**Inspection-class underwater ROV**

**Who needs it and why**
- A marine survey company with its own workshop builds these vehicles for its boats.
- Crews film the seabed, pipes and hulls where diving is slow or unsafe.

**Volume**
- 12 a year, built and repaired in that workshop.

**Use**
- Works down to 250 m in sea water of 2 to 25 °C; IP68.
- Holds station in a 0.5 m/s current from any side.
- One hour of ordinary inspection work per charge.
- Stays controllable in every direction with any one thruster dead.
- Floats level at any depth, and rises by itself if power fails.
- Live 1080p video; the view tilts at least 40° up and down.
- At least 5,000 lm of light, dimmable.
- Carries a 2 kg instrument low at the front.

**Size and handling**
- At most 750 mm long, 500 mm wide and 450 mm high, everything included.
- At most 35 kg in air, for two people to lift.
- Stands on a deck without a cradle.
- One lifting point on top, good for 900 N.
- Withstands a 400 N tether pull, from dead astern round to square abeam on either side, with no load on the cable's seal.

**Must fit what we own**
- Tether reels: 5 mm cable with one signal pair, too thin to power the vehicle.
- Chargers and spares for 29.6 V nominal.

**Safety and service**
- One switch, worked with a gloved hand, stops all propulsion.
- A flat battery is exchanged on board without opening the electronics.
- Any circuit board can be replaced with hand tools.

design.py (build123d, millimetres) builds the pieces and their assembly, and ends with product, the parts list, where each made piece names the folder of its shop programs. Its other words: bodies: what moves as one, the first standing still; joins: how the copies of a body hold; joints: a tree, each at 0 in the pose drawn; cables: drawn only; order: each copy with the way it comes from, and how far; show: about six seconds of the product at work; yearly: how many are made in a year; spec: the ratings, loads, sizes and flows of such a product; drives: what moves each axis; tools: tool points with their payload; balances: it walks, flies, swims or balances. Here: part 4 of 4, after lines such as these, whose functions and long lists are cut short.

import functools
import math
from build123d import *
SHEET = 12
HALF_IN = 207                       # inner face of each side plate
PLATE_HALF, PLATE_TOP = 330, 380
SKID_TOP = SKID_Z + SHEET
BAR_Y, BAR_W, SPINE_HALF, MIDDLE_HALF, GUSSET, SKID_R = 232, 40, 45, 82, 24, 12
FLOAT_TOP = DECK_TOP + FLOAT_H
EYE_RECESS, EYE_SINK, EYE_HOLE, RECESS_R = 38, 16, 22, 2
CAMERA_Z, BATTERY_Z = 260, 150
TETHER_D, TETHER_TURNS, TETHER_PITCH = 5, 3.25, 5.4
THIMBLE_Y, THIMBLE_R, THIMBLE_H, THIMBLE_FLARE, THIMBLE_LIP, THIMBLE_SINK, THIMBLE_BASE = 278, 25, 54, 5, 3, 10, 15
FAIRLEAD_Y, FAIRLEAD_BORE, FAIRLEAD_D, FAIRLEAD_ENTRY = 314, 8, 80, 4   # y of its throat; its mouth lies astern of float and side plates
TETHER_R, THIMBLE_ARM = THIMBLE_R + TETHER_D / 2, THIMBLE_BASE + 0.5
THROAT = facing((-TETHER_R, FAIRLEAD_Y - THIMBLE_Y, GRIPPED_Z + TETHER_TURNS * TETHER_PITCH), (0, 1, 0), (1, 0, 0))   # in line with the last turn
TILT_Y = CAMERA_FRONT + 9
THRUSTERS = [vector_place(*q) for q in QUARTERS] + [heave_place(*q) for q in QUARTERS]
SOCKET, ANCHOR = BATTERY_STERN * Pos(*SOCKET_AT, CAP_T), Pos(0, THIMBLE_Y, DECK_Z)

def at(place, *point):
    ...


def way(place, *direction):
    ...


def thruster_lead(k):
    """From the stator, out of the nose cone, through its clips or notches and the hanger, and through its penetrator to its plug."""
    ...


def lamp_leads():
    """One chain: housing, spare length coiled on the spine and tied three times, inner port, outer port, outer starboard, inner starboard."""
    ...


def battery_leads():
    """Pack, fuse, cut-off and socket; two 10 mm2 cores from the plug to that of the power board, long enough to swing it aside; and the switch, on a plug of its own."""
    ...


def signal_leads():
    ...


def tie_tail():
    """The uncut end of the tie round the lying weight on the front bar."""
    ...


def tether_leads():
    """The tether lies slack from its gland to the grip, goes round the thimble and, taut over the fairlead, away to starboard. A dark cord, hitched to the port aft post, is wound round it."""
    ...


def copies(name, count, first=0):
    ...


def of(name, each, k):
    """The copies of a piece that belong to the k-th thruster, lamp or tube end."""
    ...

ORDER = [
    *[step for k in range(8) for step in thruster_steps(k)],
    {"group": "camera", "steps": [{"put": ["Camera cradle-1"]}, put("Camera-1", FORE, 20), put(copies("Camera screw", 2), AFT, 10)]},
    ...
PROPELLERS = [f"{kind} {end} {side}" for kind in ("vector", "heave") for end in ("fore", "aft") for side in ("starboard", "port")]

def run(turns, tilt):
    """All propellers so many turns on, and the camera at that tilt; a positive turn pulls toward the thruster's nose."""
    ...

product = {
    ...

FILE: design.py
    # Screws in metal and the collars' set screws take thread-locker, which no join lists
    "joins": [*[[name, f"{host}-{k + 1}", how] for k in range(8) for piece, each, host, how in (("Foot insert", 4, "Duct", "press"), ("Arm insert", 4, "Thruster base", "press"), ("Bush", 2, "Thruster base", "press"), ("Stator", 1, "Thruster base", "glue")) for name in of(piece, each, k)],
              *[[f"Lamp-{k}", f"Lamp bracket-{k}", "clamp"] for k in range(1, 5)], ["Power switch-1", "Lamp bracket-5", "clamp"],
              *[[name, "Tray-1", "press"] for name in copies("Computer standoff", 4)], *[[name, "Tether bar-1", "press"] for name in copies("Bar nut", 2)],
              *[[name, "Power board-1", "solder"] for name in copies("Speed controller", 8) + ["Board socket-1"]],
              *[[f"{tie}-{k}", host, "tie"] for tie, bag, n in (("Long tie", "Draped weight", 3), ("Short tie", "Lying weight", 3), ("White tie", "Block weight", 2), ("Black tie", "Block weight", 2))
                for k in range(1, n + 1) for host in (f"{bag}-{k}", "Skid plate-1")],
              *[[name, "Side plate-2", "tie"] for name in copies("Rail tie", 2)],
              ["Patch plug-1", "Tether interface-1", "snap"], ["Patch plug-2", "Computer-1", "snap"], ["USB plug-1", "Computer-1", "snap"], *[[name, "Sink lid-1", "glue"] for name in copies("Thermal pad", 2)],
              *[[f"Liner-{k}", f"{host} tube-1", "glue"] for k, host in ((1, "Camera"), (2, "Battery"), (3, "Battery"))], *[[name, "Camera mount-1", "glue"] for name in copies("Nose socket", 2)],
              ["Battery pad-1", "Blank cap-1", "glue"], ["Leak probe-1", "Board socket-1", "glue"], ["Leak switch-1", "Battery sled-1", "glue"], *[[name, "Bulkhead-1", "glue"] for name in copies("Seat lining", 2)], ["Pivot pin-1", "Camera mount-1", "glue"],
              ["Lift rod-1", "Lifting bridge-1", "glue"]],
    "joints": [*[{"name": name, "type": "hinge", "on": "frame", "moves": f"propeller {k + 1}", "at": list(THRUSTERS[k].position), "axis": way(THRUSTERS[k], 0, 0, 1)} for k, name in enumerate(PROPELLERS)],
               {"name": "camera tilt", "type": "hinge", "on": "frame", "moves": "camera", "at": [0, TILT_Y, CAMERA_Z], "axis": [1, 0, 0], "range": [-45, 45]}],
    # 85 mm propellers of 66 mm pitch take 0.5 N m and give 45 N at 3,500 rpm.
    "drives": [*[{"joint": name, "by": [f"Stator-{k + 1}", f"Rotor-{k + 1}"], "rated": 0.4, "peak": 0.5, "speed": 21000} for k, name in enumerate(PROPELLERS)],
               {"joint": "camera tilt", "by": ["Servo case-1", "Servo output-1"], "rated": 0.08, "peak": 0.25, "speed": 60}],
    "tools": [{"on": "Skid plate-1", "at": [0, -BAR_Y, SKID_TOP], "payload_kg": 2}],
    "balances": True,   # it swims
    # Rail 29.6 V, 99 A with all eight motors at their peak: battery pack (120 A), its keyed plug, 100 A fuse, solid-state cut-off (120 A), keyed connector (120 A), two 10 mm2 cores, the power board's plug (120 A).
    #   Full ahead with the lamps takes 51 A: 23 minutes, in which the pack warms by 16 K. Inspection work, at about 15 A, lasts 80 minutes.
    #   Power switch, at the stern: works the cut-off by a two-core lead and its plug in the battery cap, and so stops every drive. A thin lead gives the cut-off its minus.
    #   Leak switch, 9 to 40 V: takes its supply at the cut-off and, once wet, breaks the power switch's circuit there until the pack is unplugged.
    #   Eight motors, 12 A peak: each by a lead of 3 x 1.5 mm2 through its penetrator from its speed controller on the power board, which limits its current. No brakes or encoders.
    #   Four lamps, 2 A: one three-core chain from the power board's 4 A fuse, dimmed by PWM. Tether interface, 0.1 A: its own lead from the power board.
    # Rail 5 V, 3 A: the power board's step-down converter, by the red lead to autopilot and computer, and from them, through the two plugs on the camera's mount, to camera and tilt servo.
    #   The grey ribbon takes nine PWM signals from the autopilot to the power board, and brings back current, voltage and the leak probe.
    #   Depth sensor: I2C lead to the autopilot. Camera: four-core lead (5 V, D-, D+, ground) to a USB 2 port of the computer. Computer: Ethernet lead to the tether interface. The tether carries data only.
    "cables": [*[thruster_lead(k) for k in range(8)], *lamp_leads(), *battery_leads(), *signal_leads(), *tether_leads(), tie_tail()],
    "order": ORDER,
    "show": [{"light": True, "seconds": 0.5},
             {"move": run([0] * 4 + [-3] * 4, 45), "seconds": 1.2},
             {"move": run([3, 3, -3, -3] + [-4] * 4, 10), "seconds": 1.2},
             {"move": run([5, 1, -1, -5] + [-5] * 4, 10), "seconds": 1},
             {"move": run([7, -1, -3, -3] + [-6] * 4, -45), "seconds": 1.2},
             {"move": run([7, -1, -3, -3] + [-3] * 4, 0), "seconds": 1.2}],
    "spec": {"grams": 25000, "size": [PLATE_HALF + FAIRLEAD_Y + THIMBLE_R, 2 * (HALF_IN + SHEET + 5), None], "volts": 29.6, "ip": 68,
             "loads": [{"on": "Lifting eye-1", "newtons": 900, "way": [0, 0, 1], "at": [0, 0, FLOAT_TOP - EYE_SINK + 28]},          # three times its weight
                       {"on": "Tether thimble-1", "newtons": 400, "way": [0, 1, 0], "at": list(at(ANCHOR, -THIMBLE_R, 0, THIMBLE_ARM + TETHER_TURNS * TETHER_PITCH))},
                       {"on": "Tether thimble-1", "newtons": 400, "way": [-1, 0, 0], "at": list(at(ANCHOR * THROAT, -FAIRLEAD_BORE / 2, 0, 0))}]},
}
